Subject: Field robot for next summer's contest

Hello,

We are a student robotics club and need one field robot. It drives itself between rows of young maize, 750 mm apart, follows them by laser scanner and looks for weeds with two webcams on a mast. We build just this one and change it between runs, so it must come apart with hand tools.

With its wheels straight it may be 400 mm wide, 850 mm long and 1,150 mm high. Two of us lift it over fences, so 35 kg is the limit. It carries 3 kg of test gear on top, with a USB socket beside it. We need 1.2 m/s in the row and one hour on level soil per charge, charging the battery in place.

The headland is only 1.2 m deep. There the robot must turn on the spot, and also move straight sideways into another row. Slopes reach 10 degrees in any direction; it must climb them loaded and stand there with the power off. Clods of 40 mm must pass beneath. With one wheel on a 35 mm clod, the other three must stay on the soil. Wet soil builds up 15 mm thick on tyres and must not jam them.

We own the scanner: 102 x 105 x 152 mm, 1.1 kg, window at one end and plugs at the other, two M5 threads 46 mm apart on each side. Its window belongs 150 to 300 mm above the soil, with at least 240 of its 270 degrees free. The webcams sit at least 850 mm up, one looking ahead and one back, each set by hand between 25 and 40 degrees downwards.

The rules ask for a red stop button on the robot and a stop by radio. Either must cut all drives.

We can spend about 12,000 euros, without scanner and webcams.

Regards,
The club's build team

## Design

**What the field does to the robot**

I budget 25 kg for the robot. A first sum of the pieces comes nearer to 28 kg, so I calculate with 31 kg including payload: 304 N, or 76 N a wheel. The worst case is one wheel briefly taking everything, 300 N upwards, with 150 N sideways at the ground.

Climbing 10 degrees takes 304 x sin 10 = 53 N. Soft soil may add 0.15 x 304 = 46 N. That makes 99 N, or 2 N m at each of four wheels of 160 mm.

**Turning on a 1.2 m headland**

Skid steering is simplest, but the tyres then scrub sideways 180 mm ahead of and behind the middle. At a friction of 0.8 that is 0.8 x 304 x 0.18 = 44 N m. On a half track of 140 mm the wheels would have to pull 313 N, more than four drives give even at peak (4 x 5 / 0.08 = 250 N). Steering only the front wheels can't move the robot sideways. So all four wheels steer. A spin needs 57 degrees and sideways travel needs 90, so each steers 95 degrees both ways, with a hard stop at 100.

**A wheel module that fits beside the body**

A steering axis over the tyre's middle, 140 mm out, would put the 72 mm flange of the steering head through the side panel at 155 mm. The axis therefore stands at 115 mm, 25 mm inside the tyre's middle.

The drive motor lies on the wheel's axis inside a fixed hollow axle, and the rim runs round it on two 50 x 65 x 7 bearings. A motor in the body would need a drive through the steering joint, and its torque would act on the steering. Here the motor gives 0.159 N m x 16 x 0.8 = 2 N m through an Oldham coupling, so its shaft carries torque only. The inner ends of facing motors sweep circles of about 109 mm radius round axes 230 mm apart, and so never meet.

For steering, a braked tyre dragged round its axis takes about 0.8 x 76 x 0.025 = 1.5 N m, and the drive's peak pull adds 62.5 x 0.025 = 1.6. A 20 W gear motor with a 16:40 toothed belt is rated at 5 N m, 8 at peak, and turns the leg at 90 degrees a second. The spindle runs in two 25 x 47 x 12 bearings, 40 mm apart. The overturning moment is 300 x 25 + 150 x 223 = 41 N m, which puts 1.0 kN on the upper bearing and 1.2 on the lower; such bearings carry that easily, with a static rating of about 6.5 kN.

**Four wheels on uneven soil**

On a rigid frame, a 35 mm clod lifts another wheel and its pull is lost. Springs on every leg need four guides and let the mast sway. Instead the rear cross beam rocks 8 degrees each way on one 16 mm pin, which gives 280 x sin 8 = 39 mm between the rear wheels. Polyurethane buffers end the travel. They meet the beam only about 40 mm from the pin, so the worst load on a rear wheel puts (300 x 173 + 150 x 228) / 40 = 2.2 kN on one of them, and about 1.2 kN on each end of the pin.

The pin lies 250 mm up, about level with the centre of mass, so a side load hardly rolls the body on it. The price is that the tail shifts 250 x sin 8 = 35 mm at full travel.

**A frame with no lower side rails**

The leg arms reach 141 mm from the middle, where a lower side rail would have its inner face at 135. So two 20 x 20 keel rails run down the middle and carry the axles; only the rear end of the rocker's pin rests on a cross rail. Posts and upper rails form the box, 514 x 314 x 240 mm with its panels.

The front beam is 9.53 mm plate. Beside its windows about 43 mm of width remains, and 62 N m acts there, which gives about 95 MPa. At half the thickness it would be 380, beyond 6061-T6.

The mass limit argues for aluminium in frame, panels and legs: in steel, the four 1.9 mm panels alone would add almost 4 kg.

**Seeing stems and weeds**

Tight against the front, the scanner's axis would stand about 63 mm ahead of the body, and 314 mm of body would leave it 224 degrees. Two 3 mm cheeks carry it 161 mm ahead: 360 - 2 x atan(157/161) = 271 degrees. It hangs upside down, with its window 206 to 240 mm above the soil. Upright at the same scan height, its plug end would hang 111 mm above the soil instead of 183 for the whole unit.

A 495 mm mast of 30 x 30 profile stands on a lengthwise beam of the same section. Each webcam sits in a printed nylon fork, clamped by a screw and stopped at 20 and 45 degrees. The front one has a sun shade. A beech rod is screwed and tied to the mast and sets the overall height.

**Power, stops and cables**

With all drives at their rating, 4 x 50 + 4 x 20 = 280 W at the motor shafts, the robot draws 330 W plus the motors' losses, and about half of 330 on level soil. A 22.2 V, 10 Ah battery holds 222 Wh. Stop button and radio relay lie in series with the coil of one contactor that feeds all eight drives. When it opens, spring-applied brakes close in the wheels: 4 x 0.1 x 16 / 0.08 = 80 N.

Each wheel motor's 6 mm cable runs up the leg under a cover, through the hollow spindle, and twists in a free loop above. The rear ones have slack for the rocker.

**Making one robot for the money**

With one robot and 12,000 euros, no mould or welding jig pays. The frame is sawn profile with slot nuts, which also lets the club move things. Panels, floor and beams are laser-cut. Motors, bearings, belts and most electronics are bought. All four wheel modules use the same pieces, so each turned or milled piece is set up once for four.

**Building and mending it**

Slot nuts go in before the rails close. The rocker's pin lines up its two blocks before they are screwed down. Legs go up into their housings from below, and the forked motor plates let belts and steering motors lift out upwards. The battery charges through a rear socket, and comes out sideways behind the right panel after four screws and two straps.

**Check against the brief**

- Width: met, 350 mm level and 377 with the rocker at its end. With wheels turned it reaches about 415.
- Length and height: met, 762 and 1,022 mm.
- Mass: met on estimate, 25 kg budgeted and about 28 likely; to be weighed.
- Payload and USB socket: met, 3 kg on the mast beam.
- Speed: met, 1.57 m/s at 24 V, 1.45 at 22.2 V and 1.3 at 20 V, with the battery nearly empty.
- One hour: 222 / 165 = 1.3 h on level soil; to be tested. At full rating it lasts less than 40 minutes. Charging in place: met.
- Headland: met, it spins within 0.94 m and moves sideways.
- Slope: the wheel brakes hold it, 80 N against 53, but the steering's hold isn't shown. Climbing needs all of the rated 100 N, on a guessed soil drag; to be tested, and stronger drive motors must go in if these overheat. Sideways, a wheel should lift at about 23 degrees; to be tested.
- Clods beneath: met, 47 mm under the legs. Wheel on a clod: met, but narrowly: a buffer touches at about 36 mm, and pressing it gives 39.
- Mud: met with the rocker level, not yet shown at full travel. There is 20 mm beside the tyre and 22.5 under the leg's arm. A side panel with a straight lower edge would come within 9 mm of the rear tread and scrape, so both side panels end 10 mm higher over the rear wheels, which gives 9 + 10 = 19 mm. With the wheels turned about 75 degrees, square lower ends of the rear posts would stand 12 mm outward and 21 mm up from the middle of the tyre shoulder's 10 mm rounding, a gap of only √(12² + 21²) - 10 = 14 mm; a 4 mm bevel on the lower front edges of these posts and of the cross rail's ends widens it to √(16² + 21²) - 10 = 16 mm, just 1 mm more than the mud, before tolerances. This is to be measured on the robot, and the bevel enlarged if it falls short. All four posts are cut alike, and so are both cross rails.
- Scanner: met, 271 degrees free and the window at the right height.
- Webcams: met, lenses at least 930 mm up and 20 to 45 degrees.
- Stops: met; the radio receiver is bought together with a matched hand-held transmitter, which has a stop button and isn't in the model.
- Hand tools: met for the frame, which is screwed throughout, and for taking off the wheel modules; their pressed bearings and glued tyres don't unscrew.
- Cost: not costed, so 12,000 euros isn't shown to be enough; the parts must be priced before ordering. Profile, laser-cut sheet, bought drives and four equal modules serve it.

Weak spots still to be mended: the top is open, so it needs a cover in rain, which isn't in the model yet, though the control board has a roof. The controller must hold bends to 0.15 g and sideways travel to 1 m/s against tipping. On a 10 degree side slope 0.3 g would be too much: a wheel lifts at tan 23 = 0.42 g and the slope takes 0.18, which leaves 0.24. The price of 0.15 g is slower turns. Steering has no brake; its gear motors must be proved to hold the legs unpowered, or get brakes. A rear leg that overruns to its hard stop at full rocker travel only just clears the panel, so the stop must move nearer to 95 degrees. The battery's leads turn the compass by a few degrees, so the inertial unit must move farther from them.

design.py (build123d, millimetres) builds the pieces and their assembly, and ends with product, the parts list, where each made piece names the folder of its shop programs. Its other words: bodies: what moves as one, the first standing still; joins: how the copies of a body hold; joints: a tree, each at 0 in the pose drawn; stops: copies that meet at the end of a range; couples: gears, screws, belts and cables; rolls: how it runs on the floor; cables: drawn only; order: each copy with the way it comes from, and how far; show: about six seconds of the product at work; along: threaded on before the wire is fixed; carries: the load of its use; yearly: how many are made in a year; spec: the ratings, loads, sizes and flows of such a product; drives: what moves each axis; tools: tool points with their payload. Part 1 of 3:

FILE: design.py
"""Row-crop field robot: four steered and driven wheels, a low laser scanner and a camera mast.

The front faces -y, the robot's left side +x.
"""
import math
from functools import cache

from build123d import *


# ---------------------------------------------------------------- stock and threads
THIN, COVER, PANEL, PLATE, MID_PLATE, THICK_PLATE = 0.76, 1.52, 1.9, 3.04, 4.76, 9.53
PITCH = {3: 0.5, 4: 0.7, 5: 0.8, 6: 1, 8: 1.25, 10: 1.5}
TAP_DRILL = {3: 2.5, 4: 3.3, 5: 4.2, 6: 5, 8: 6.8}
CLEAR = {3: 3.4, 4: 4.5, 5: 5.5, 6: 6.6, 8: 9}
LEAD_IN, WASHER_T = 0.5, 1
EDGE_BREAK = 0.3  # milled round the panels and at the mast beam's ends
X, Y, Z = Vector(1, 0, 0), Vector(0, 1, 0), Vector(0, 0, 1)
SIDES, FLIP = (1, -1), Rot(180, 0, 0)

# Slotted profiles, 20 x 20 slot 6 and 30 x 30 slot 8: half sizes from the middle of the section
RAIL, MAST = 20, 30
SLOTS = {RAIL: dict(mouth=3.1, lip=8.2, wide=5.5, knee=6.6, floor=3.5, seat=3.5, core=5, corner=1.5),
         MAST: dict(mouth=4.1, lip=12.8, wide=8.25, knee=10, floor=6, seat=4.5, core=8, corner=2)}
CORNER_HOLE_D, CORNER_HOLE_AT = 4, 11.6
HEAD_BORE = 9.5  # lets an M5 cap screw down to its seat
CORE_THREAD, BALL_R = 18, 1.4  # the ball is a slot nut's

# ---------------------------------------------------------------- running gear
WHEEL_D, WHEEL_W, TRACK, WHEELBASE = 160, 60, 280, 360
STEER_X = 115  # 25 inside the tyre's middle, so that the steering heads clear the panels as the rocker swings
STEER_RANGE, STEER_STOP, ROCKER_RANGE = 95, 100, 8  # the controller's limit, where the pin meets its stop, and the buffers'
AXLE_Y, AXLE_Z, WHEEL_X = WHEELBASE / 2, WHEEL_D / 2, TRACK / 2 - STEER_X
MUD_OVER, MUD_BESIDE = 22.5, 20  # free room over the tread and beside the tyre
B6005, B6810 = (25, 47, 12), (50, 65, 7)  # bore, outside, width
SEAL_RECESS = 0.5  # a bearing's seals lie so far back from its faces
SEAT_6005, SEAT_6810, JOURNAL_6005 = B6005[1] - 0.02, B6810[1] - 0.02, B6005[0] + 0.006  # N7, N7, k6
SLIDING, END_FLOAT = 0.02, 0.2  # off a shaft that a ring or hub slides on (g6); end play of a wheel
KEY_S, KEY_L, KEY_SPINDLE = (3, 3, 16, 1.8, 1.4), (4, 4, 16, 2.5, 1.8), (8, 7, 18, 4, 3.3)  # DIN 6885: width, height, length, depth in shaft and hub

# Gear motors, 42 mm planetary
MOTOR_D, MOTOR_PILOT, MOTOR_PCD = 42, 25, 35
DRIVE_MOTOR, STEER_MOTOR = (38, 40, 112, 43), (58, 32, 100, 81)  # gearbox length, motor diameter, whole length, socket from the face
DRIVE_SHAFT, STEER_SHAFT = (12, 28, KEY_L, 19), (10, 30, KEY_S, 14.5)  # diameter, length, key, its middle from the face

# Steering belt, HTD 275-5M-15: 6.5 teeth in mesh on the pinion, 157 N at the rated torque and 251 N at the peak
BELT_PITCH, BELT_W, BELT_T, PULLEY_W, PULLEY_FLANGE = 5, 15, 1.14, 16, 1
STEER_TEETH, PINION_TEETH, STEER_REACH = 40, 16, 64.7
PULLEY_L, PULLEY_NOSE, PINION_HUB = PULLEY_W + 2 * PULLEY_FLANGE, (31, 1), (20, 8)
RING, READ_GAP = (40, 50, 5), 0.5  # the encoder's code ring sits on the pulley's hub

# Leg and its arm; the leg's z = 0 is its face towards the wheel, its y = 0 the axle
ARM_H, ARM_WELL, FLANGE_THREAD = 24, (28, 20), 9
SPINDLE_Z = WHEEL_D + MUD_OVER + ARM_H
LEG_X, LEG_H = WHEEL_X - WHEEL_W / 2 - MUD_BESIDE, SPINDLE_Z - AXLE_Z
LEG_W, LEG_T, LEG_WALL, LEG_EYE, LEG_BLEND, LEG_SEAT = 44, 20, 6, 66, 10, 2
ARM_Y, CABLE_WAY, LEG_LINER, MOTOR_HOLE = LEG_H - ARM_H / 2, 14, 12, MOTOR_D + 1
LEG_POCKET, POCKET_Y, POCKET_CORNER = 28, (36, 98), 5
LEG_BOLTS, LEG_SINK, LEG_THREAD = [(a * 15, b * 6) for a in SIDES for b in SIDES], (9, 8), 11.5
COVER_FROM, COVER_THREAD, COVER_BOLTS = 24, 8, [(a * 18, y) for a in SIDES for y in (34, 92)]
FLANGE_BOLTS = [(a * 7, b * 19.5) for a in SIDES for b in SIDES]
STOP_R, STOP_PIN, STOP_PIN_SUNK, STOP_HOLE = 38, (5, 16), 10, 4.97  # the pin is pressed in
LEG_TOP = ARM_Y + CABLE_WAY / 2 + STOP_PIN_SUNK  # the leg rises past the arm, to seat the pin above the cable's way

# Axle housing and wheel, along the axle from the steering axis
HUB_D, HUB_PCD, HUB_THREAD, HUB_SHOULDER, HUB_END = 60, 52, 13.5, (54, 1), 43.5
MOTOR_AT, MOTOR_WALL, WHEEL_BEARINGS = 5, 5, (2, 29)
CIRCLIP, CIRCLIP_GROOVE, CIRCLIP_AT = (47, 56, 2), 2.15, WHEEL_BEARINGS[1] + B6810[2] + END_FLOAT  # DIN 471, 50
SEAL_SEAT, SEAL_H, RIM_HUB = 58, 7, 73  # V-ring VA-60: its seat, its fitted width from the step behind it, and the face that its lip runs on
RIM_D, RIM_WALL, RIM_IN, RIM_OUT, RIM_LIP, RIM_FACE, RIM_BORE = 100, 2.5, -4, 53, (106, 2), 46, 62
SPOKES, SPOKE_T, GROOVE_W, WINDOW_W, WINDOW_SWEEP = 5, 18, 10.5, 10.1, 46
CAP_D, CAP_WALL, CAP_SPIGOT, CAP_PCD, CAP_THREAD = 80, 3, 1.5, 73, 8.5
COUPLING_D, COUPLING_L, TONGUE, COUPLING_PLAY, COUPLING_SET = 33, 18, (8, 4.5), 0.1, 24  # Oldham coupling, size 33
CAP_TONGUE = TONGUE[0] - 0.1  # slides in the disc's slot, with half a degree of backlash
COUPLING_END, CAP_AT = MOTOR_AT + DRIVE_SHAFT[1], RIM_FACE - CAP_SPIGOT
LUGS, LUG_H, LUG_GAP, LUG_SLANT, BEAD_W = 16, 6, 17, 25, 54

# Spindle, from the underside of its flange
SPIGOT_L, SPIGOT_D = 2, ARM_WELL[0] - 0.04
FLANGE_D, FLANGE_T, SHOULDER_D, SHOULDER_TOP, SPINDLE_BORE, BEARING_SPAN = 52, 5, 30, 10.5, 12, 40
HOUSING_Z, HOUSING_L = SPINDLE_Z + SHOULDER_TOP, BEARING_SPAN + B6005[2]
NUT_AT = SHOULDER_TOP + HOUSING_L + PULLEY_NOSE[1] + PULLEY_L + RING[2]
SPINDLE_L, SPINDLE_RELIEF, LOCKNUT = NUT_AT + 8.5, (22.6, NUT_AT - 2, NUT_AT + 1), (38, 7)
STEER_KEY_AT = SHOULDER_TOP + HOUSING_L + 11
LINER = (8, 16, 2, 10)  # the bush for the cable in the spindle's mouth: bore, its flange's diameter and height, depth
HOUSING_D, HOUSING_BORE, HOUSING_FLANGE, HOUSING_PCD = 54, 42, (72, 12, 19), 63

# Cross beams, motor plates and the rocker's pivot
BEAM_TOP = HOUSING_Z + HOUSING_FLANGE[1]
BEAM_L, BEAM_W, BEAM_CORNER, BEAM_WINDOW, BEAM_WINDOW_X = 294, 96, 6, (24, 52), 57
HOUSING_FLAT = BEAM_L / 2 - STEER_X  # flush with the beam's end, clear of the side panel as the rocker swings
PILLAR_L, PILLAR_AT = 55, [(a * x, b * 40) for a in SIDES for x in (44, 139) for b in SIDES]
MOTOR_PLATE_Z = BEAM_TOP + PILLAR_L
MOTOR_Z = MOTOR_PLATE_Z + MID_PLATE
SLIDE, SLIDE_TRAVEL, SLIDE_BOLTS, SLIDE_EYE = (50, 68), 3, [(a * 14, b * 28) for a in SIDES for b in SIDES], (38, 15, 5)
SLIDE_TOP, SLIDE_WASHER = MOTOR_Z + MID_PLATE, (4.3, 9, 0.8)  # ISO 7089 M4: it bridges the slot
READ_HEAD, READ_HEAD_BOLTS = (24, 20, 6), [(a * 8, 5) for a in SIDES]
READ_HEAD_Y = RING[1] / 2 + READ_GAP + READ_HEAD[1] / 2
PLATE_WINDOW, FORK_R, FORK_MOUTH = (40, 70), (35, 17), 56
KEEL_X, FRONT_BOLT_Y, BEAM_SPACER = 30, 25, (20, 80)
PIVOT_Z, PIVOT_D, PIVOT_REACH, PIVOT_R = 250, 16, 65, 15  # level with the centre of mass, so that a side load doesn't roll the body on it
BLOCK_T, BLOCK_W, BLOCK_FOOT, HANGER_T, HANGER_W, HANGER_Y, HANGER_BOLT, HANGER_THREAD = 19.05, 80, 14.5, 15.88, 42, 39, 14, 12
BUSH_D, BUSH_FLANGE_D, BUSH_PLAY, BUFFER = 20, 26, 0.2, (16, 4.5)

# ---------------------------------------------------------------- body
FRAME_W, FRAME_L, BODY_H = 310, 510, 240
FRAME_Z = BEAM_TOP - 2 * THICK_PLATE - RAIL
KEEL_TOP, RIM_Z = FRAME_Z + RAIL, FRAME_Z + BODY_H
POST_X, POST_Y, LOW_Z, HIGH_Z = (FRAME_W - RAIL) / 2, (FRAME_L - RAIL) / 2, FRAME_Z + RAIL / 2, RIM_Z - RAIL / 2
CROSS_L, KEEL_L, POST_L = FRAME_W - 2 * RAIL, FRAME_L - 2 * RAIL, BODY_H - RAIL
SIDE_X, END_Y = FRAME_W / 2 + PANEL, FRAME_L / 2 + PANEL
ARCH_W, ARCH_H, ARCH_CORNER, BEVEL = 124, 10, 5, 4  # room for mud on the rear tyres at full rocker travel: in the side panels, and on posts and cross rails
BRACKET = dict(leg=28, wide=18, base=2.5, cheek=1.5, upright=(5, 20), foot=(5, 20))
GUSSET = dict(leg=28, wide=28, base=4.5, cheek=2.5, upright=(6, 15), foot=(6, 15))
END_GUSSET = dict(GUSSET, upright=(8, 15), foot=(6, 20))

# Holes in the panels, as (along the panel from its middle, up from its lower edge)
SIDE_SCREWS = [(a * y, z) for a in SIDES for y, z in ((242, BODY_H - RAIL / 2), (POST_Y, 32))]
DUCT_Z, DUCT_SCREWS, DUCT_Y, DUCT = 197, (-18, 10, 143), (-30, 152), (30, 12)
SPARE_HOLES = [(180, 37, 5), (-205, 121, 4), (-123, 56, 4), (-133, 189, 2.5), (-150, 195, 2.5), (31, 188, 2.5), (41, 193, 2.5), (67, 199, 2.5),
               (110, 92, 2.5), (124, 107, 2.5), (161, 122, 2.5), (199, 108, 2.5)]
FRONT_SCREWS = [(a * x, z) for a in SIDES for x, z in ((POST_X, 192), (52, RAIL / 2), (52, BODY_H - RAIL / 2))]
SWITCHES, SWITCH_CUT, SWITCH_BEZEL = [(-105, 166, 0), (-103, 146, 0), (-128, 116, 90)], (15, 11), (19, 15, 2)
SONAR_X, SONAR_Y, SONAR_Z, SONAR_BOLT, SONAR_D, SONAR_L = 157, 276, 46, 11, 18, 50
SONAR_BRACKET = (27, 40, 36)  # foot, width, stand-off
REAR_SCREWS = [(a * POST_X, 192) for a in SIDES] + [(0, RAIL / 2), (0, BODY_H - RAIL / 2)]
SONAR_SCREWS = [(a * POST_X, SONAR_Z + b * SONAR_BOLT) for a in SIDES for b in SIDES]
STOP_AT, MAIN_AT, RESET_AT, CHARGE_AT = (0, 185), (-75, 185), (75, 185), (-115, 150)
BUTTON_HOLE, GROMMET_X, GROMMET_HOLE = 22.3, 80, 10
STOP_BLOCK, MAIN_BLOCK = (30, 36, 26), (44, 44, 40)

# Centre plate, cheeks and scanner
CENTRE_W, CENTRE_H, CENTRE_Z, CENTRE_GAP, CENTRE_HOLE = 150, 250, 175, 6, 6
CENTRE_COLUMNS, CENTRE_ROWS, CENTRE_PITCH, CENTRE_FIRST, CENTRE_SMALL = (37.5, 63), 11, 20, 25, (47, 11, 4.5)
CHEEK_Z, UPPER_BOLT_Z = (CENTRE_Z + CENTRE_FIRST + k * CENTRE_PITCH for k in (3, 8))
CENTRE_Y = -END_Y - CENTRE_GAP - PLATE
CHEEK_L, CHEEK_H, CHEEK_BEND, CHEEK_FIRST, CHEEK_PITCH, CHEEK_HOLES = 170, 40, 4, 13, 23, 5
SCAN_W, SCAN_BACK, SCAN_Y = 102, 54, CENTRE_Y - 152  # SICK LMS100: 102 x 105 x 152
SCAN_TOP, SCAN_JOINT, SCAN_JOINT_BACK, SCAN_STEP, SCAN_FOOT, SCAN_HOOD, SCAN_END = 75, 63, 47, 5, -20, -54, -77  # from the cheeks' middle
SCAN_BOLTS = [CENTRE_Y - CHEEK_L + CHEEK_FIRST + k * CHEEK_PITCH - SCAN_Y for k in (0, 2)]
SCAN_PLUGS, SCAN_PLUG_Z, SCAN_BARREL, SCAN_BAY = (30, 10, -10, -30), 63, 19, (80, 30)  # the bay's width, and where it begins
SCAN_SCREWS, SCAN_RECESS, SCAN_SCREW_Z = [(a * x, y) for a in SIDES for x, y in ((41, -16), (45.5, 48))], 8, 67

# Mast, top rails and cameras
MAST_L, MAST_BEAM_L = 495, 482
MAST_Z = RIM_Z + MAST
MAST_TOP = MAST_Z + MAST_L
TOP_L, TOP_BOLTS, TOP_SIDE_Y, TOP_REAR_X, CAP_T = 135, (20, 80), 25, 37, 3
ROD_D, ROD_L, ROD_FLAT, ROD_FLAT_L, ROD_LEAN, ROD_BOLT, ROD_BOLT_Z, ROD_SINK = 22, 435, 9.5, 375, 3.3, 40, 627, (12, 3)
PLUG_L, PLUG_T, PLUG_WALL, PLUG_BARB = 14, 6, 0.8, 0.35  # black plugs in the slots, at the rear ends of mast beam and side rail
SERVICE, SERVICE_AT, FERRITE = (42, 16, 12), (26, 53), (8, 18)  # a USB socket on the mast beam, for the payload
TIE_Z, TIE_W, TIE_T = (605, 835), 2.5, 0.8
BAR_L, BAR_W, BAR_PAD, BAR_PITCH, BAR_HOLES = 290, 16, 28, 15, range(2, 10)
MOUNT_BOLTS, MOUNT_T, MOUNT_EAR, MOUNT_START = (120, 135), 4, 3, 113
TILT_Y, TILT_DROP, TILT_R, LUG_W, LUG_TAIL = 158, 6.25, 5.5, 10, (11, 3)  # the drop is from the mount's top face
CAMERA, CAMERA_AHEAD, CAMERA_UP = (62, 20, 24), 18, 6
TILT_RANGE, FRONT_TILT, REAR_TILT = (20, 45), 22, 42
SHADE_W, SHADE_L, SHADE_RISE, SHADE_TAB, SHADE_ROOT, SHADE_BEND, SHADE_CORNER = 134, 78, 12, 24, 146, 2, 5
SHADE_T = 1.21  # stiff enough to be tumbled

# ---------------------------------------------------------------- electrics
FLOOR_W, FLOOR_Y, FLOOR_LIP, SPLASH_LIP, FLOOR_NOTCH, FLOOR_BOLTS = 300, (-126.5, 103.5), 16, 36, 8, (-110, 87)
FLOOR_TOP = KEEL_TOP + PLATE
BATTERY, BATTERY_Y, TRAY_L, TRAY_H, PAD, END_STOP = (170, 68, 58), -10, 208, 22, (160, 16, 2), (16, 20, 12)
TRAY_W, TRAY_BOLT, BATTERY_Z = BATTERY[1] + 2 * (PAD[2] + COVER), (BATTERY[0] + END_STOP[0]) / 2, FLOOR_TOP + COVER + PAD[2]
STRAP_X, STRAP_W, STRAP_T = 58, 16, 1
DECK_W, DECK_Y, DECK_PILLAR, DAMPER = 290, (-118, 100), 100, (15, 15)
DECK_POSTS = [(a * 136, y) for a in SIDES for y in (-75, 60)]
DECK_Z = FLOOR_TOP + DECK_PILLAR + DAMPER[1]
DECK_TOP = DECK_Z + PLATE
DECK_WINDOW, DECK_WINDOW_AT, DECK_VENT, FLOOR_WINDOW = (60, 26), (70, 2), (90, 120), (84, 56)
CLIP_W, CLIP_JAW, CLIP_WALL, CLIP_EYE, CLIP_OUT, MAIN_CLIP_X = 8, 5.5, 1.2, 6, 6.5, (14, 2, -10)
DOME_AT, DOME_PILLAR, DOME = (75, -108), 85, (48, 31)
BOARD, BOARD_AT, BOARD_T, BOARD_PILLAR = (90, 60), (75, 60), 1.6, 10
BOARD_HOLES = [(a * 40, b * 25) for a in SIDES for b in SIDES]
HEADERS = {"supply": (-28, -24), "serial": (-13, -24), "bus": (5, -24), "switches": (23, -24), "radio": (-39, -6), "reset": (-39, 6),
           "stop": (-28, 24), "coil": (-15, 24), "right sonar": (3, 24), "left sonar": (22, 24)}
HOOD, HOOD_PILLAR = (110, 84, 8), 35  # a roof over the board, with drip edges
# Bought units: width, length, height, and their sockets on top; each has an M3 ear at both ends
EAR, EAR_T, SOCKET = 9, 2.5, (9, 8, 6)
UNITS = {"Motor controller": (38, 48, 18, [(-9, 17), (9, 17), (0, -5), (0, -17)]),
         "Contactor": (38, 46, 46, [(-11, -14), (11, -14), (-11, 14), (11, 14), (0, 0)]),
         "Fuse holder": (22, 44, 24, [(0, -14), (0, 14)]),
         "Negative bar": (22, 44, 18, [(a * 6, y) for y in (-14, 0, 14) for a in SIDES]),
         "Brake resistor": (20, 50, 16, [(0, -18), (0, 18)]),
         "Converter": (40, 50, 20, [(-11, 17), (11, 17), (-11, -17), (11, -17)]),
         "Inertial unit": (24, 24, 12, [(0, 0)]),
         "Radio receiver": (24, 30, 13, [(0, -10), (0, 0), (0, 10)])}
UNITS["Logic fuse holder"] = UNITS["Fuse holder"]
CONTROLLER_AT = [(a * x, y, turn) for y, turn in ((-87, 180), (64, 0)) for a in SIDES for x in (108, 58)]  # drive and steering of each module
ON_FLOOR = {"Motor controller": CONTROLLER_AT, "Contactor": [(0, 64, 0)], "Fuse holder": [(12, -87, 0)], "Negative bar": [(-12, -87, 0)], "Brake resistor": [(126, -10, 0)]}
# The inertial unit stands in a corner, far from the battery's leads, whose field would turn its compass
ON_DECK = {"Converter": [(45, -55, 0), (100, -55, 0)], "Inertial unit": [(-118, 82, 90)], "Radio receiver": [(-35, 82, 90)], "Logic fuse holder": [(133, -10, 0)]}
PC, PC_AT, PC_SOCKETS = (110, 140, 48), (-68, -22), (-57, -38, -19, 0, 19, 38, 57)
PC_BOLTS = [(a * 40, b * (PC[1] + EAR) / 2) for a in SIDES for b in SIDES]


# ================================================================ features
def face(point, out, along=None):
    """A place on a face: z points out of it and x along it."""
    return Location(Plane(point, z_dir=out, x_dir=along or (Y if abs(Vector(out).X) > 0.5 else X)))


def ring_of(pcd, count=4, first=45):
    return [(pcd / 2 * math.cos(math.radians(first + k * 360 / count)), pcd / 2 * math.sin(math.radians(first + k * 360 / count))) for k in range(count)]


def outline(points, plane=Plane.XZ):
    """A closed sketch; on the XZ plane, the half section (r, z) of a turned piece."""
    with BuildSketch(plane) as sketch:
        with BuildLine():
            Polyline(*points, close=True)
        make_face()
    return sketch.sketch


def steps(*lands):
    """The (r, z) line through lands (diameter, from, to), with a lead-in at both ends."""
    line = []
    for k, (d, a, b) in enumerate(lands):
        line += [(d / 2 - LEAD_IN, a), (d / 2, a + LEAD_IN)] if not k else [(d / 2, a)]
        line += [(d / 2, b - LEAD_IN), (d / 2 - LEAD_IN, b)] if k == len(lands) - 1 else [(d / 2, b)]
    return line


def bores(*lands):
    """The (r, z) line through the lands of a bore, with a lead-in at both mouths."""
    line = [(d / 2, z) for d, a, b in lands for z in (a, b)]
    (r0, z0), (r1, z1) = line[0], line[-1]
    return [(r0 + LEAD_IN, z0), (r0, z0 + LEAD_IN), *line[1:-1], (r1, z1 - LEAD_IN), (r1 + LEAD_IN, z1)]


def solid_section(line):
    return outline([(0, line[0][1]), *line, (0, line[-1][1])])


def drill(on, points, d, depth, lead_in=0):
    """Holes into the face `on`."""
    with Locations(on), Locations(*points):
        Cylinder(d / 2, depth, align=(Align.CENTER, Align.CENTER, Align.MAX), mode=Mode.SUBTRACT)
        if lead_in:
            Cone(d / 2, d / 2 + lead_in, lead_in, align=(Align.CENTER, Align.CENTER, Align.MAX), mode=Mode.SUBTRACT)


def tap(on, points, m, depth):
    """Blind threads, drilled three pitches deeper."""
    drill(on, points, m, depth)
    drill(on, points, TAP_DRILL[m], depth + 3 * PITCH[m])


def boss(d, z0, z1, at=(0, 0), mode=Mode.ADD):
    with Locations((*at, (z0 + z1) / 2)):
        Cylinder(d / 2, abs(z1 - z0), mode=mode)


def block(x, y, z, mode=Mode.ADD):
    with Locations((sum(x) / 2, sum(y) / 2, sum(z) / 2)):
        Box(x[1] - x[0], y[1] - y[0], z[1] - z[0], mode=mode)


def both(size):
    return -size / 2, size / 2


def holes(points, d):
    with Locations(*points):
        Circle(d / 2, mode=Mode.SUBTRACT)


def key_seat(d, z, key):
    """A round-ended keyseat on the +x side of a shaft."""
    wide, high, long, deep, _ = key
    with BuildSketch(Plane.YZ.offset(d / 2 - deep)) as seat:
        with Locations((0, z)):
            SlotOverall(long, wide, rotation=90)
    extrude(seat.sketch, high, mode=Mode.SUBTRACT)


def keyed_bore(d, z0, z1, key):
    boss(d, z0, z1, mode=Mode.SUBTRACT)
    block((0, d / 2 + key[4]), both(key[0]), (z0, z1), Mode.SUBTRACT)


def key_at(d, z, key):
    return face((d / 2 - key[3], 0, z), X, Z)


def round_two(r0, r1, span):
    """The outline round two circles, one at the origin and one on +x."""
    lean = math.asin((r0 - r1) / span)
    a, b = (r0 * math.sin(lean), r0 * math.cos(lean)), (span + r1 * math.sin(lean), r1 * math.cos(lean))
    with BuildSketch() as sketch:
        with BuildLine():
            ThreePointArc(a, (-r0, 0), (a[0], -a[1]))
            Line((a[0], -a[1]), (b[0], -b[1]))
            ThreePointArc((b[0], -b[1]), (span + r1, 0), b)
            Line(b, a)
        make_face()
    return sketch.sketch


def bent(points, t, radius, plane):
    """The section of a bent sheet whose outer side runs through the points, turning left."""
    corners, inner = [Vector(*p) for p in points], []
    ways = [(b - a).normalized() for a, b in zip(corners, corners[1:])]
    for p, a, b in zip(corners, [ways[0], *ways], [*ways, ways[-1]]):
        inner.append(p + Z.cross(a + b) * (t / (1 + a.dot(b))))
    with BuildSketch(plane) as section:
        with BuildLine():
            for side, r in ((corners, radius + t), (inner, radius)):
                start = side[0]
                for corner, a, b in zip(side[1:], ways, ways[1:]):
                    leg = r * math.tan(math.radians(a.get_angle(b)) / 2)
                    Line(start, corner - a * leg)
                    start = corner + b * leg
                    TangentArc(corner - a * leg, start, tangent=a)
                Line(start, side[-1])
            Line(corners[0], inner[0])
            Line(corners[-1], inner[-1])
        make_face()
    return section.sketch


# ================================================================ frame
def profile_section(size):
    s = SLOTS[size]
    root = s["wide"] - s["knee"] + s["floor"]
    half = [(s["floor"], root), (s["knee"], s["wide"]), (s["lip"], s["wide"]), (s["lip"], s["mouth"]), (size / 2, s["mouth"])]
    with BuildSketch() as section:
        RectangleRounded(size, size, s["corner"])
        with PolarLocations(0, 4):
            Polygon(*[(x, -y) for x, y in half], *half[::-1], align=None, mode=Mode.SUBTRACT)
        Circle(TAP_DRILL[s["core"]] / 2, mode=Mode.SUBTRACT)
        if size == MAST:
            holes([(a * CORNER_HOLE_AT, b * CORNER_HOLE_AT) for a in SIDES for b in SIDES], CORNER_HOLE_D)
    return section.sketch


# size, length, tapped ends (0: start, 1: end), counterbored cross holes
PROFILES = {"side_rail": (RAIL, FRAME_L, (), ()),
            "rim_rail": (RAIL, CROSS_L, (), ()),
            "cross_rail": (RAIL, CROSS_L, (0, 1), (CROSS_L / 2 - KEEL_X, CROSS_L / 2 + KEEL_X)),
            "keel_rail": (RAIL, KEEL_L, (0, 1), ()),
            "post": (RAIL, POST_L, (), (RAIL / 2,)),
            "mast_beam": (MAST, MAST_BEAM_L, (1,), ()),
            "mast": (MAST, MAST_L, (1,), ()),
            "top_rail": (MAST, TOP_L, (1,), TOP_BOLTS)}


def sawn_profile(size, length, tapped, crossed):
    with BuildPart() as rail:
        extrude(profile_section(size), length)
        for end in tapped:
            drill(face((0, 0, end * length), Z if end else -Z), [(0, 0)], SLOTS[size]["core"], CORE_THREAD)
        for z in crossed:
            drill(face((size / 2, 0, z), X), [(0, 0)], CLEAR[5], size)
            drill(face((size / 2, 0, z), X), [(0, 0)], HEAD_BORE, size / 2 - SLOTS[size]["seat"])
    return rail.part


def bevel_edge(plane, u, v, into, reach):
    """Cuts the edge that stands on the plane at (u, v); the piece lies towards `into` along u, and towards +v."""
    extrude(outline([(u - into, v - 1), (u + into * (BEVEL + 1), v - 1), (u - into, v + BEVEL + 1)], plane), reach, both=True, mode=Mode.SUBTRACT)


def make_side_rail():
    return sawn_profile(*PROFILES["side_rail"])


def make_rim_rail():
    return sawn_profile(*PROFILES["rim_rail"])


def make_cross_rail():
    """Bevelled at both ends, on the edge that is the lower front one of the rear rail."""
    with BuildPart() as rail:
        add(sawn_profile(*PROFILES["cross_rail"]))
        for end in (0, CROSS_L):
            bevel_edge(Plane.XY.offset(end), -RAIL / 2, -RAIL / 2, 1, RAIL)
    return rail.part


def make_keel_rail():
    return sawn_profile(*PROFILES["keel_rail"])


def make_post():
    """Bevelled on both sides of its lower end, so that one piece serves all four corners."""
    with BuildPart() as post:
        add(sawn_profile(*PROFILES["post"]))
        for a in SIDES:
            bevel_edge(Plane.YZ, a * RAIL / 2, 0, -a, RAIL)
    return post.part


def make_mast_beam():
    return sawn_profile(*PROFILES["mast_beam"])


def make_mast():
    return sawn_profile(*PROFILES["mast"])


def make_top_rail():
    return sawn_profile(*PROFILES["top_rail"])


# ================================================================ panels and scanner bracket
def panel_blank(width):
    with Locations((0, BODY_H / 2)):
        RectangleRounded(width, BODY_H, 1)


def make_side_panel():
    with BuildPart() as panel:
        with BuildSketch():
            panel_blank(FRAME_L)
            holes(SIDE_SCREWS, CLEAR[5])
            holes([(y, DUCT_Z) for y in DUCT_SCREWS], CLEAR[3])
            with Locations((AXLE_Y, 0)):  # over the rear wheel
                RectangleRounded(ARCH_W, 2 * ARCH_H, ARCH_CORNER, mode=Mode.SUBTRACT)
            for y, z, d in SPARE_HOLES:
                holes([(y, z)], d)
        extrude(amount=PANEL)
    return panel.part


def make_front_panel():
    with BuildPart() as panel:
        with BuildSketch():
            panel_blank(2 * SIDE_X)
            holes(FRONT_SCREWS, CLEAR[5])
            holes([(a * CENTRE_COLUMNS[0], z - FRAME_Z) for a in SIDES for z in (CHEEK_Z, UPPER_BOLT_Z)], CLEAR[5])
            for x, z, turn in SWITCHES:
                with Locations((x, z)):
                    Rectangle(*SWITCH_CUT, rotation=turn, mode=Mode.SUBTRACT)
        extrude(amount=PANEL)
    return panel.part


def make_rear_panel():
    with BuildPart() as panel:
        with BuildSketch():
            panel_blank(2 * SIDE_X)
            holes(REAR_SCREWS + SONAR_SCREWS, CLEAR[5])
            holes([STOP_AT, MAIN_AT, RESET_AT, CHARGE_AT], BUTTON_HOLE)  # IEC 60947-5-1, 22 mm
            holes([(a * GROMMET_X, SONAR_Z) for a in SIDES], GROMMET_HOLE)
        extrude(amount=PANEL)
    return panel.part


def make_centre_plate():
    with BuildPart() as plate:
        with BuildSketch():
            with Locations((0, CENTRE_H / 2)):
                RectangleRounded(CENTRE_W, CENTRE_H, 1.5)
            holes([(a * x, CENTRE_FIRST + k * CENTRE_PITCH) for a in SIDES for x in CENTRE_COLUMNS for k in range(CENTRE_ROWS)], CENTRE_HOLE)
            holes([(a * CENTRE_SMALL[0], CENTRE_SMALL[1]) for a in SIDES], CENTRE_SMALL[2])
        extrude(amount=PLATE)
    return plate.part


def make_cheek():
    """Its foot lies on z = 0; the two feet meet behind the scanner."""
    out = SCAN_W / 2 + PLATE
    with BuildPart() as cheek:
        extrude(bent([(0.5, 0), (out, 0), (out, CHEEK_L)], PLATE, CHEEK_BEND, Plane.XZ), CHEEK_H / 2, both=True)
        drill(Pos(0, 0, PLATE), [(CENTRE_COLUMNS[0], 0)], CLEAR[5], PLATE)
        drill(face((out, 0, 0), X), [(0, CHEEK_L - CHEEK_FIRST - k * CHEEK_PITCH) for k in range(CHEEK_HOLES)], CLEAR[5], PLATE)
    return cheek.part


def make_sonar_bracket():
    """Its foot lies on z = 0, and the sensor's axis runs along x."""
    foot, wide, high = SONAR_BRACKET
    with BuildPart() as bracket:
        extrude(bent([(SONAR_X - foot, 0), (SONAR_X + PANEL, 0), (SONAR_X + PANEL, high)], PANEL, 2, Plane.XZ), wide / 2, both=True)
        drill(Pos(0, 0, PANEL), [(POST_X, a * SONAR_BOLT) for a in SIDES], CLEAR[5], PANEL)
        drill(face((SONAR_X + PANEL, 0, SONAR_Y - END_Y), X), [(0, 0)], SONAR_D + 0.4, PANEL)
    return bracket.part


def channel(width, high, t, plane):
    return bent([(-width / 2, high), (-width / 2, 0), (width / 2, 0), (width / 2, high)], t, t, plane)


def make_cable_duct():
    with BuildPart() as duct:
        extrude(channel(*DUCT, COVER, Plane.YZ.offset(DUCT_Y[0])), DUCT_Y[1] - DUCT_Y[0], dir=X)
        drill(Pos(0, 0, COVER), [(y, 0) for y in DUCT_SCREWS], CLEAR[3], COVER)
    return duct.part


# ================================================================ mast head
def make_rod():
    with BuildPart() as rod:
        revolve(solid_section([(ROD_D / 2, 0), (ROD_D / 2, ROD_L)]), Axis.Z)
        block((ROD_FLAT, ROD_D), both(ROD_D), (0, ROD_FLAT_L), Mode.SUBTRACT)  # lies on the mast
        drill(face((-ROD_D / 2, 0, ROD_BOLT), -X), [(0, 0)], CLEAR[6], ROD_D)
        drill(face((-ROD_D / 2, 0, ROD_BOLT), -X), [(0, 0)], *ROD_SINK)
    return rod.part


def make_camera_bar():
    with BuildPart() as bar:
        with BuildSketch():
            RectangleRounded(BAR_W, BAR_L, 3)
            RectangleRounded(BAR_PAD, BAR_PAD + 6, 3)
            holes([(0, 0)], CLEAR[8])
            holes([(0, a * k * BAR_PITCH) for a in SIDES for k in BAR_HOLES], 5)
        extrude(amount=MID_PLATE)
    return bar.part


def make_camera_mount():
    """A fork under the bar's end; a screw squeezes its ears on the camera's lug. The pivot is the x axis."""
    wide, top = LUG_W + 2 * MOUNT_EAR, TILT_DROP
    back = MOUNT_START - TILT_Y
    with BuildPart() as mount:
        with BuildSketch(Plane.YZ):
            Circle(TILT_R)
            Polygon((0, -TILT_R), (0, TILT_R), (-8, top), (back, top), (back, top - MOUNT_T), (-17, top - MOUNT_T), (-14, -TILT_R), align=None)
        extrude(amount=wide / 2, both=True)
        swing = (TILT_RANGE[1] - TILT_RANGE[0]) / 2  # the lug's tail meets the roof and the floor of this pocket
        roof = [Vector(-r, LUG_TAIL[1] / 2).rotate(Axis.Z, -swing) for r in (0, LUG_TAIL[0] + 1)]
        extrude(outline([(p.X, p.Y) for p in roof] + [(p.X, -p.Y) for p in roof[::-1]], Plane.YZ), LUG_W / 2, both=True, mode=Mode.SUBTRACT)
        block(both(LUG_W), both(2 * TILT_R + 1), both(4 * TILT_R), Mode.SUBTRACT)
        drill(face((wide / 2, 0, 0), X), [(0, 0)], 4.3, wide)
        drill(Pos(0, 0, top), [(0, y - TILT_Y) for y in MOUNT_BOLTS], CLEAR[4], MOUNT_T)
    return mount.part


def make_sun_shade():
    """Its tab lies on z = 0 under the bar, and the visor rises towards +y."""
    visor = Plane((0, SHADE_ROOT, 0), x_dir=X, z_dir=Z.rotate(Axis.X, SHADE_RISE))
    tip = visor.from_local_coords((0, SHADE_L))
    with BuildPart() as shade:
        extrude(bent([(MOUNT_START, 0), (SHADE_ROOT, 0), (tip.Y, tip.Z)], SHADE_T, SHADE_BEND, Plane.YZ), SHADE_TAB / 2, both=True)
        with BuildSketch(visor):
            with Locations((0, SHADE_L / 2 + 1)):
                RectangleRounded(SHADE_W, SHADE_L - 2, SHADE_CORNER)
        extrude(amount=SHADE_T)
        drill(Pos(0, 0, SHADE_T), [(0, y) for y in MOUNT_BOLTS], CLEAR[4], SHADE_T)
    return shade.part


# ================================================================ axles
STOP_ANGLE = STEER_STOP + 2 * math.degrees(math.asin((STOP_PIN[0] + 8.5) / 4 / STOP_R))  # the pin meets an M5 head
STOP_BOLTS = [(-STOP_R * math.cos(math.radians(STOP_ANGLE)), b * STOP_R * math.sin(math.radians(STOP_ANGLE))) for b in SIDES]
BEAM_M4 = [(a * (STEER_X + x), y) for a in SIDES for x, y in ring_of(HOUSING_PCD)]
BEAM_M5 = PILLAR_AT + [(a * (STEER_X + x), y) for a in SIDES for x, y in STOP_BOLTS]
FRONT_BOLTS = [(a * KEEL_X, b * FRONT_BOLT_Y) for a in SIDES for b in SIDES]
HANGER_BOLTS = [(a * HANGER_BOLT, b * HANGER_Y) for b in SIDES for a in SIDES]


def cross_beam(bolts):
    with BuildPart() as beam:
        with BuildSketch():
            RectangleRounded(BEAM_L, BEAM_W, BEAM_CORNER)
            holes([(a * STEER_X, 0) for a in SIDES], HOUSING_D + 0.3)
            with Locations(*[(a * BEAM_WINDOW_X, 0) for a in SIDES], (0, 0)):
                RectangleRounded(*BEAM_WINDOW, BEAM_CORNER, mode=Mode.SUBTRACT)
            holes(BEAM_M4, 4)
            holes(BEAM_M5, 5)
            holes(bolts, CLEAR[5])
        extrude(amount=THICK_PLATE)
    return beam.part


def make_front_beam():
    return cross_beam(FRONT_BOLTS)


def make_rocker():
    return cross_beam(HANGER_BOLTS)


def make_beam_spacer():
    with BuildPart() as spacer:
        with BuildSketch():
            RectangleRounded(*BEAM_SPACER, 3)
            holes([(0, b * FRONT_BOLT_Y) for b in SIDES], CLEAR[5])
        extrude(amount=THICK_PLATE)
    return spacer.part


def make_motor_plate():
    """Forked at both ends, so that the belts lie open and lift out."""
    fork = round_two(*FORK_R, STEER_REACH + SLIDE_TRAVEL / 2)
    with BuildPart() as plate:
        with BuildSketch():
            RectangleRounded(BEAM_L, BEAM_W, BEAM_CORNER)
            RectangleRounded(*PLATE_WINDOW, BEAM_CORNER, mode=Mode.SUBTRACT)
            with PolarLocations(STEER_X, 2):
                add(fork, rotation=180, mode=Mode.SUBTRACT)
                Rectangle(BEAM_L, FORK_MOUTH, align=(Align.MIN, Align.CENTER), mode=Mode.SUBTRACT)
            holes([(a * (STEER_X - STEER_REACH) + x, y) for a in SIDES for x, y in SLIDE_BOLTS], 4)
            holes([(a * STEER_X + x, READ_HEAD_Y + y) for a in SIDES for x, y in READ_HEAD_BOLTS], 3)
            holes(PILLAR_AT, CLEAR[5])
        extrude(amount=MID_PLATE)
    return plate.part


def make_motor_slide():
    """Carries a steering motor. A spring scale in its eye pulls the belt to 130 N before the screws in its slots are tightened."""
    reach, wide, eye = SLIDE_EYE
    with BuildPart() as slide:
        with BuildSketch():
            RectangleRounded(*SLIDE, BEAM_CORNER)
            SlotCenterPoint((-reach / 2, 0), (-reach, 0), wide)
            holes([(-reach, 0)], eye)
            holes([(0, 0)], MOTOR_PILOT + 0.3)
            with Locations(*SLIDE_BOLTS):
                SlotOverall(CLEAR[4] + SLIDE_TRAVEL, CLEAR[4] + 0.3, mode=Mode.SUBTRACT)
        extrude(amount=MID_PLATE)
        with Locations(FLIP), Locations(*ring_of(MOTOR_PCD)):
            CounterSinkHole(CLEAR[4] / 2, 4.5, MID_PLATE, 90)
    return slide.part


def make_pivot_block():
    """The pin's axis is z, and the foot lies towards -y."""
    high = PIVOT_Z - KEEL_TOP
    with BuildPart() as part:
        with BuildSketch() as side:
            Circle(PIVOT_R)
            with Locations((0, -high / 2)):
                Rectangle(2 * PIVOT_R, high)
            with Locations((0, BLOCK_FOOT / 2 - high)):
                Rectangle(BLOCK_W, BLOCK_FOOT)
            fillet([v for v in side.vertices() if abs(v.Y + high - BLOCK_FOOT) < 0.01 and abs(v.X) < PIVOT_R + 1], 6)
        extrude(amount=BLOCK_T)
        drill(Pos(0, 0, BLOCK_T), [(0, 0)], PIVOT_D, BLOCK_T, LEAD_IN)
        drill(face((0, BLOCK_FOOT - high, BLOCK_T / 2), Y), [(a * KEEL_X, 0) for a in SIDES], CLEAR[5], BLOCK_FOOT)
        drill(face((0, PIVOT_R, BLOCK_T / 2), Y), [(0, 0)], 6, PIVOT_R)
    return part.part


def make_rocker_hanger():
    high = PIVOT_Z - BEAM_TOP
    with BuildPart() as part:
        with BuildSketch() as side:
            with Locations((0, (PIVOT_R - high) / 2)):
                Rectangle(HANGER_W, high + PIVOT_R)
            fillet(side.vertices().group_by(Axis.Y)[-1], PIVOT_R)
        extrude(amount=HANGER_T)
        drill(Pos(0, 0, HANGER_T), [(0, 0)], BUSH_D, HANGER_T, LEAD_IN)
        tap(face((0, -high, HANGER_T / 2), -Y), [(a * HANGER_BOLT, 0) for a in SIDES], 5, HANGER_THREAD)
    return part.part


BUSH_FLANGE = PIVOT_REACH - BLOCK_T / 2 - HANGER_Y - HANGER_T / 2 - 0.15  # end play
BUSH_LINE = steps((BUSH_FLANGE_D, -BUSH_FLANGE, 0), (BUSH_D + 0.08, 0, 15))  # pressed in; the pivot block keeps its flange from creeping out
BUSH_BORE = bores((PIVOT_D + BUSH_PLAY, -BUSH_FLANGE, 15))  # closes by 0.08 when pressed in
PIN_LINE = steps((PIVOT_D - 0.03, *both(2 * PIVOT_REACH + 19)))


def make_rocker_bush():
    with BuildPart() as bush:
        revolve(outline(BUSH_LINE + BUSH_BORE[::-1]), Axis.Z)
    return bush.part


def make_pivot_pin():
    with BuildPart() as pin:
        revolve(solid_section(PIN_LINE), Axis.Z)
    return pin.part


# ================================================================ wheel module
HOUSING_LINE = steps((HOUSING_D, 0, HOUSING_FLANGE[1]), HOUSING_FLANGE, (HOUSING_D, HOUSING_FLANGE[2], HOUSING_L))
HOUSING_BORES = bores((B6005[1], 0, B6005[2]), (HOUSING_BORE, B6005[2], BEARING_SPAN), (SEAT_6005, BEARING_SPAN, HOUSING_L))  # the lower ring slides in, 47 H7
SEAT_TOP = SHOULDER_TOP + B6005[2]  # only the lower bearing is pressed on; all above it slides
SPINDLE_LINE = steps((SPIGOT_D, -SPIGOT_L, 0), (FLANGE_D, 0, FLANGE_T), (SHOULDER_D, FLANGE_T, SHOULDER_TOP), (JOURNAL_6005, SHOULDER_TOP, SEAT_TOP),
                     (B6005[0] - SLIDING, SEAT_TOP + 2 * LEAD_IN, SPINDLE_RELIEF[1]), SPINDLE_RELIEF, (B6005[0] - SLIDING, SPINDLE_RELIEF[2], SPINDLE_L))  # M25 x 1.5
SPINDLE_BORES = bores((SPINDLE_BORE, -SPIGOT_L, SPINDLE_L))
DISTANCE_L = BEARING_SPAN - B6005[2]
DISTANCE_LINE, DISTANCE_BORE = steps((SHOULDER_D, 0, DISTANCE_L)), bores((B6005[0] + 0.1, 0, DISTANCE_L))
HUB_START, HUB_STEP, HUB_JOURNAL = LEG_X - LEG_SEAT, WHEEL_BEARINGS[0] - HUB_SHOULDER[1], B6810[0] - SLIDING
HUB_GROOVE, SEAL_AT = (CIRCLIP[0], CIRCLIP_AT, CIRCLIP_AT + CIRCLIP_GROOVE), WHEEL_BEARINGS[0] - SEAL_H
HUB_LINE = steps((HUB_D - 0.04, HUB_START, SEAL_AT), (SEAL_SEAT, SEAL_AT, HUB_STEP), (HUB_SHOULDER[0], HUB_STEP, WHEEL_BEARINGS[0]),
                 (HUB_JOURNAL, WHEEL_BEARINGS[0], HUB_GROOVE[1]), HUB_GROOVE, (HUB_JOURNAL, HUB_GROOVE[2], HUB_END))
HUB_BORES = bores((MOTOR_HOLE, HUB_START, MOTOR_AT), (MOTOR_PILOT + 0.05, MOTOR_AT, MOTOR_AT + MOTOR_WALL), (MOTOR_HOLE, MOTOR_AT + MOTOR_WALL, HUB_END))
RIM_LINE = steps((RIM_LIP[0], RIM_IN, RIM_IN + RIM_LIP[1]), (RIM_D, RIM_IN + RIM_LIP[1], RIM_OUT))
RIM_WELL, RIM_BACK, INNER_SEAT = RIM_D - 2 * RIM_WALL, WHEEL_BEARINGS[0], WHEEL_BEARINGS[0] + B6810[2]
RIM_SEATS = bores((SEAT_6810, RIM_BACK, INNER_SEAT), (RIM_BORE, INNER_SEAT, WHEEL_BEARINGS[1]), (SEAT_6810, WHEEL_BEARINGS[1], RIM_FACE))
RIM_BORES = bores((RIM_WELL, RIM_IN, RIM_BACK))[:2] + [(RIM_WELL / 2, RIM_BACK), *RIM_SEATS, (RIM_WELL / 2, RIM_FACE)] + bores((RIM_WELL, RIM_FACE, RIM_OUT))[2:]
WINDOW_R, CAP_BOLTS = (RIM_HUB + GROOVE_W) / 2, ring_of(CAP_PCD, SPOKES, 0)
CAP_LINE = steps((COUPLING_D, CAP_AT - TONGUE[1], CAP_AT), (SEAT_6810 - 0.05, CAP_AT, RIM_FACE), (CAP_D, RIM_FACE, RIM_FACE + CAP_WALL))


def make_steering_housing():
    with BuildPart() as housing:
        revolve(outline(HOUSING_LINE + HOUSING_BORES[::-1]), Axis.Z)
        drill(Pos(0, 0, HOUSING_FLANGE[2]), ring_of(HOUSING_PCD), CLEAR[4], HOUSING_FLANGE[2] - HOUSING_FLANGE[1])
        block((HOUSING_FLAT, HOUSING_D), both(HOUSING_FLANGE[0]), HOUSING_FLANGE[1:], Mode.SUBTRACT)
    return housing.part


def make_spindle():
    """Hollow for the drive motor's cable."""
    with BuildPart() as spindle:
        revolve(outline(SPINDLE_LINE + SPINDLE_BORES[::-1]), Axis.Z)
        with Locations(Pos(0, 0, FLANGE_T)), Locations(*FLANGE_BOLTS):
            CounterSinkHole(CLEAR[4] / 2, 4.5, FLANGE_T, 90)
        key_seat(B6005[0], STEER_KEY_AT, KEY_SPINDLE)
    return spindle.part


def make_steering_spacer():
    """Stands between the inner rings, so that the locknut's pull doesn't go through the balls. It is faced to match the housing's shoulders."""
    with BuildPart() as spacer:
        revolve(outline(DISTANCE_LINE + DISTANCE_BORE[::-1]), Axis.Z)
    return spacer.part


def arm_plan():
    r, corner = FLANGE_D / 2, Vector(HUB_START, LEG_W / 2)
    touch = corner.normalized().rotate(Axis.Z, -math.degrees(math.acos(r / corner.length))) * r
    with BuildSketch() as plan:
        with BuildLine():
            Polyline(touch, corner, (corner.X, -corner.Y), (touch.X, -touch.Y))
            ThreePointArc((touch.X, -touch.Y), (r, 0), touch)
        make_face()
    return plan.sketch


def make_leg_arm():
    """Reaches from the leg over the tyre to the spindle; z = 0 is its top."""
    end = face((HUB_START, 0, -ARM_H / 2), -X)
    with BuildPart() as arm:
        extrude(arm_plan(), ARM_H, dir=-Z)
        drill(Pos(), [(0, 0)], *ARM_WELL, LEAD_IN)
        tap(Pos(), FLANGE_BOLTS, 4, FLANGE_THREAD)
        drill(end, [(0, 0)], CABLE_WAY, -HUB_START, LEAD_IN)
        tap(end, LEG_BOLTS, 5, LEG_THREAD)
    return arm.part


def leg_plan():
    with BuildSketch() as plan:
        Circle(LEG_EYE / 2)
        Rectangle(LEG_W, LEG_TOP, align=(Align.CENTER, Align.MIN))
        fillet([v for v in plan.vertices() if 0 < v.Y < LEG_H / 2], LEG_BLEND)
    return plan.sketch


def leg_pocket(inset=0):
    with BuildSketch() as pocket:
        with Locations((0, sum(POCKET_Y) / 2)):
            RectangleRounded(LEG_POCKET - 2 * inset, POCKET_Y[1] - POCKET_Y[0] - 2 * inset, max(POCKET_CORNER - inset, 1))
    return pocket.sketch


def leg_channel():
    with BuildSketch() as way_up:
        SlotCenterPoint((0, ARM_Y / 2), (0, ARM_Y), CABLE_WAY)
    return way_up.sketch


LEG_FIXINGS = [(x, ARM_Y + y) for x, y in LEG_BOLTS]


def make_leg():
    """The axle housing sits in a recess at its eye, and the arm on a ledge at its top. The motor's cable runs up its back."""
    back = face((0, 0, -LEG_T), -Z, -X)
    with BuildPart() as leg:
        extrude(leg_plan(), LEG_T, dir=-Z)
        block(both(LEG_EYE), (LEG_H - ARM_H, LEG_TOP), (-LEG_SEAT, 0), Mode.SUBTRACT)
        drill(Pos(), [(0, 0)], HUB_D, LEG_SEAT, LEAD_IN)
        drill(Pos(), [(0, 0)], MOTOR_HOLE, LEG_T)
        drill(Pos(), [(0, ARM_Y)], CABLE_WAY, LEG_T)
        for hollow in (leg_pocket(), leg_channel()):
            extrude(Pos(0, 0, -LEG_T) * hollow, LEG_T - LEG_WALL, dir=Z, mode=Mode.SUBTRACT)
        drill(Pos(), ring_of(HUB_PCD), CLEAR[4], LEG_T)
        drill(Pos(), LEG_FIXINGS, CLEAR[5], LEG_T)
        drill(back, LEG_FIXINGS, *LEG_SINK)
        tap(back, COVER_BOLTS, 3, COVER_THREAD)
        drill(face((0, LEG_TOP, -STOP_R - LEG_X), Y), [(0, 0)], STOP_HOLE, LEG_TOP - ARM_Y)
    return leg.part


def make_leg_cover():
    with BuildPart() as cover:
        with BuildSketch():
            with Locations((0, (COVER_FROM + LEG_H) / 2)):
                RectangleRounded(LEG_W, LEG_H - COVER_FROM, 3)
            holes(COVER_BOLTS, CLEAR[3])
        extrude(amount=COVER)
    return cover.part


def make_axle_housing():
    """A fixed, hollow axle: the gear motor lies inside it and the wheel's bearings run on it, so the motor's shaft carries torque only."""
    with BuildPart() as housing:
        revolve(outline(HUB_LINE + HUB_BORES[::-1]), Axis.Z)
        tap(face((0, 0, HUB_START), -Z), ring_of(HUB_PCD), 4, HUB_THREAD)
        drill(Pos(0, 0, MOTOR_AT + MOTOR_WALL), ring_of(MOTOR_PCD), CLEAR[4], MOTOR_WALL)
        drill(face((0, B6810[0] / 2, COUPLING_SET), Y), [(0, 0)], 5, B6810[0] / 2, LEAD_IN)  # lets a key reach the coupling's set screw
    return housing.part


def rim_window():
    with BuildSketch() as window:
        with BuildLine(mode=Mode.PRIVATE) as middle:
            CenterArc((0, 0), WINDOW_R, 180 / SPOKES - WINDOW_SWEEP / 2, WINDOW_SWEEP)
        SlotArc(middle.edge(), WINDOW_W)
    return window.sketch


def make_rim():
    window = rim_window()
    with BuildPart() as rim:
        revolve(outline(RIM_LINE + RIM_BORES[::-1]), Axis.Z)
        with BuildSketch(Plane.XY.offset(RIM_BACK)):
            Circle(RIM_HUB / 2 + GROOVE_W)
            Circle(RIM_HUB / 2, mode=Mode.SUBTRACT)
        extrude(amount=RIM_FACE - SPOKE_T - RIM_BACK, mode=Mode.SUBTRACT)
        with BuildSketch(Plane.XY.offset(RIM_FACE)):
            with PolarLocations(0, SPOKES):
                add(window)
        extrude(amount=SPOKE_T, dir=-Z, mode=Mode.SUBTRACT)
        tap(Pos(0, 0, RIM_FACE), CAP_BOLTS, 3, CAP_THREAD)
    return rim.part


def make_hub_cap():
    """Closes the hub and drives it: its tongue lies in the disc of an Oldham coupling, size 33."""
    with BuildPart() as lid:
        revolve(solid_section(CAP_LINE), Axis.Z)
        flank = steps((CAP_TONGUE, CAP_AT - TONGUE[1], CAP_AT))[:2] + [(CAP_TONGUE / 2, CAP_AT), (COUPLING_D, CAP_AT), (COUPLING_D, CAP_AT - TONGUE[1])]
        for a in SIDES:
            extrude(outline([(a * y, z) for y, z in flank], Plane.YZ), COUPLING_D / 2, both=True, mode=Mode.SUBTRACT)
        drill(Pos(0, 0, RIM_FACE + CAP_WALL), CAP_BOLTS, CLEAR[3], CAP_WALL)
    return lid.part

# ================================================================ electrics bay
def unit_places(name):
    z = FLOOR_TOP if name in ON_FLOOR else DECK_TOP
    return [Pos(x, y, z) * Rot(0, 0, turn) for x, y, turn in {**ON_FLOOR, **ON_DECK}[name]]


def ears(units):
    return [(place * Pos(0, b * (UNITS[name][1] + EAR) / 2)).position for name in units for place in unit_places(name) for b in SIDES]


FLOOR_M3 = [(p.X, p.Y) for p in ears(ON_FLOOR)]
TRAY_BOLTS = [(a * TRAY_BOLT, BATTERY_Y) for a in SIDES]
BOARD_POSTS = [(BOARD_AT[0] + x, BOARD_AT[1] + y) for x, y in BOARD_HOLES]
DECK_EARS = [(p.X, p.Y) for p in ears(ON_DECK)] + [(PC_AT[0] + x, PC_AT[1] + y) for x, y in PC_BOLTS]


def make_floor():
    """A tray: its high lips keep off what the tyres throw, and its open corners drain it."""
    middle, long = (0, sum(FLOOR_Y) / 2), FLOOR_Y[1] - FLOOR_Y[0]
    with BuildPart() as floor:
        extrude(channel(FLOOR_W, FLOOR_LIP, PLATE, Plane(middle, x_dir=X, z_dir=-Y)), long / 2 - FLOOR_NOTCH, both=True)
        extrude(channel(long, SPLASH_LIP, PLATE, Plane(middle, x_dir=Y, z_dir=X)), FLOOR_W / 2 - FLOOR_NOTCH, both=True)
        with BuildSketch():
            with Locations(*[(a * STRAP_X, BATTERY_Y + b * (TRAY_W + STRAP_T) / 2) for a in SIDES for b in SIDES]):
                Rectangle(STRAP_W + 0.4, 4)  # the straps pass through these
            with Locations((0, BATTERY_Y)):
                RectangleRounded(*FLOOR_WINDOW, 8)
        extrude(amount=PLATE, mode=Mode.SUBTRACT)
        for points, d in ((FLOOR_M3, 3), (TRAY_BOLTS, CLEAR[4]), (DECK_POSTS, CLEAR[5]), ([(a * KEEL_X, y) for a in SIDES for y in FLOOR_BOLTS], CLEAR[5])):
            drill(Pos(0, 0, PLATE), points, d, PLATE)
    return floor.part


def make_battery_tray():
    with BuildPart() as tray:
        extrude(channel(TRAY_W, TRAY_H, COVER, Plane.YZ), TRAY_L / 2, both=True)
        drill(Pos(0, 0, COVER), [(x, 0) for x, _ in TRAY_BOLTS], CLEAR[4], COVER)
    return tray.part


def make_deck():
    with BuildPart() as deck:
        with BuildSketch():
            with Locations((0, sum(DECK_Y) / 2)):
                RectangleRounded(DECK_W, DECK_Y[1] - DECK_Y[0], 8)
            with Locations(DECK_WINDOW_AT):
                SlotOverall(*DECK_WINDOW, mode=Mode.SUBTRACT)
            with Locations(PC_AT):
                RectangleRounded(*DECK_VENT, 8, mode=Mode.SUBTRACT)
            holes(DECK_POSTS, CLEAR[5])
            holes(DECK_EARS + BOARD_POSTS, 3)
            holes([DOME_AT], CLEAR[5])
        extrude(amount=PLATE)
    return deck.part


def make_control_board():
    with BuildPart() as board:
        with BuildSketch():
            Rectangle(*BOARD)
            holes(BOARD_HOLES, 3.2)
        extrude(amount=BOARD_T)
    return board.part


def make_board_cover():
    """Its top is z = 0, and its drip edges point to +z."""
    wide, long, high = HOOD
    with BuildPart() as cover:
        extrude(channel(long, high, THIN, Plane.YZ), wide / 2, both=True)
        drill(Pos(0, 0, THIN), BOARD_HOLES, CLEAR[3], THIN)
    return cover.part


# ================================================================ standard parts
CAP_HEAD = {3: (5.5, 2.5), 4: (7, 3), 5: (8.5, 4)}  # diameter, key
BUTTON_HEAD = {3: (5.7, 2), 4: (7.6, 2.5), 5: (9.5, 3), 6: (10.5, 4), 8: (14, 5)}
NYLOCK = {3: (5.5, 2.4, 4), 4: (7, 3.2, 5), 5: (8, 4.7, 6.2)}  # across flats, nut, whole height


def hexagon(across, z0, z1, mode=Mode.ADD):
    with BuildSketch(Plane.XY.offset(z0)) as sketch:
        RegularPolygon(across / 2, 6, major_radius=False)
    extrude(sketch.sketch, z1 - z0, mode=mode)


@cache
def make_screw(standard, m, length):
    if standard == "ISO4762":
        (d, key), top = CAP_HEAD[m], m
        head = [(m / 2, 0), (d / 2, 0), (d / 2, 0.9 * m), (d / 2 - 0.1 * m, m)]
    elif standard == "ISO7380":
        (d, key), top = BUTTON_HEAD[m], 0.55 * m
        head = [(m / 2, 0), (d / 2, 0), (d / 2, 0.08 * m), (0.4 * d, 0.35 * m), (0.62 * key, top)]
    else:
        key, top = {3: 1.5, 4: 2, 5: 2.5, 6: 3}[m], 0
        head = [(m / 2, -0.62 * m), (1.12 * m, 0)] if standard == "ISO10642" else [(m / 2, 0)]
    with BuildPart() as screw:
        revolve(solid_section([(0.38 * m, -length), (m / 2, 0.12 * m - length), *head]), Axis.Z)
        hexagon(key, top - 0.4 * m, top, Mode.SUBTRACT)
    return screw.part


def make_nylock(m):
    across, nut, high = NYLOCK[m]
    with BuildPart() as part:
        hexagon(across, 0, nut)
        boss(0.9 * across, nut, high)
        boss(m, 0, high, mode=Mode.SUBTRACT)
    return part.part


def make_ring(bore, outside, width):
    with BuildPart() as ring:
        revolve(outline([(bore / 2, 0), (outside / 2, 0), (outside / 2, width), (bore / 2, width)]), Axis.Z)
    return ring.part


def bearing_ring(seat, gap, width):
    """Between the diameter that is seated, whose edges are broken, and the one at the gap."""
    edge = math.copysign(0.3, gap - seat)
    with BuildPart() as ring:
        revolve(outline([(gap / 2, 0), (seat / 2 + edge, 0), (seat / 2, 0.3), (seat / 2, width - 0.3), (seat / 2 + edge, width), (gap / 2, width)]), Axis.Z)
    return ring.part


def make_inner_ring(bore, outside, width):
    return bearing_ring(bore, bore + 0.32 * (outside - bore), width)


def make_outer_ring(bore, outside, width):
    return bearing_ring(outside, bore + 0.35 * (outside - bore), width)


def make_sealed_ring(bore, outside, width):
    """An outer ring whose seals lie back from its faces."""
    with BuildPart() as ring:
        add(make_outer_ring(bore, outside, width))
        for z in (0, width):
            boss(bore + 0.7 * (outside - bore), z - SEAL_RECESS, z + SEAL_RECESS, mode=Mode.SUBTRACT)
    return ring.part


def make_circlip():
    bore, outside, thick = CIRCLIP
    with BuildPart() as clip:
        with BuildSketch():
            Circle(outside / 2)
            with Locations(*[(outside / 2 - 1, b * 4.5) for b in SIDES]):
                Circle(3)
                Circle(1.25, mode=Mode.SUBTRACT)
            Circle(bore / 2, mode=Mode.SUBTRACT)
            Rectangle(outside, 3, align=(Align.MIN, Align.CENTER), mode=Mode.SUBTRACT)
        extrude(amount=thick)
    return clip.part
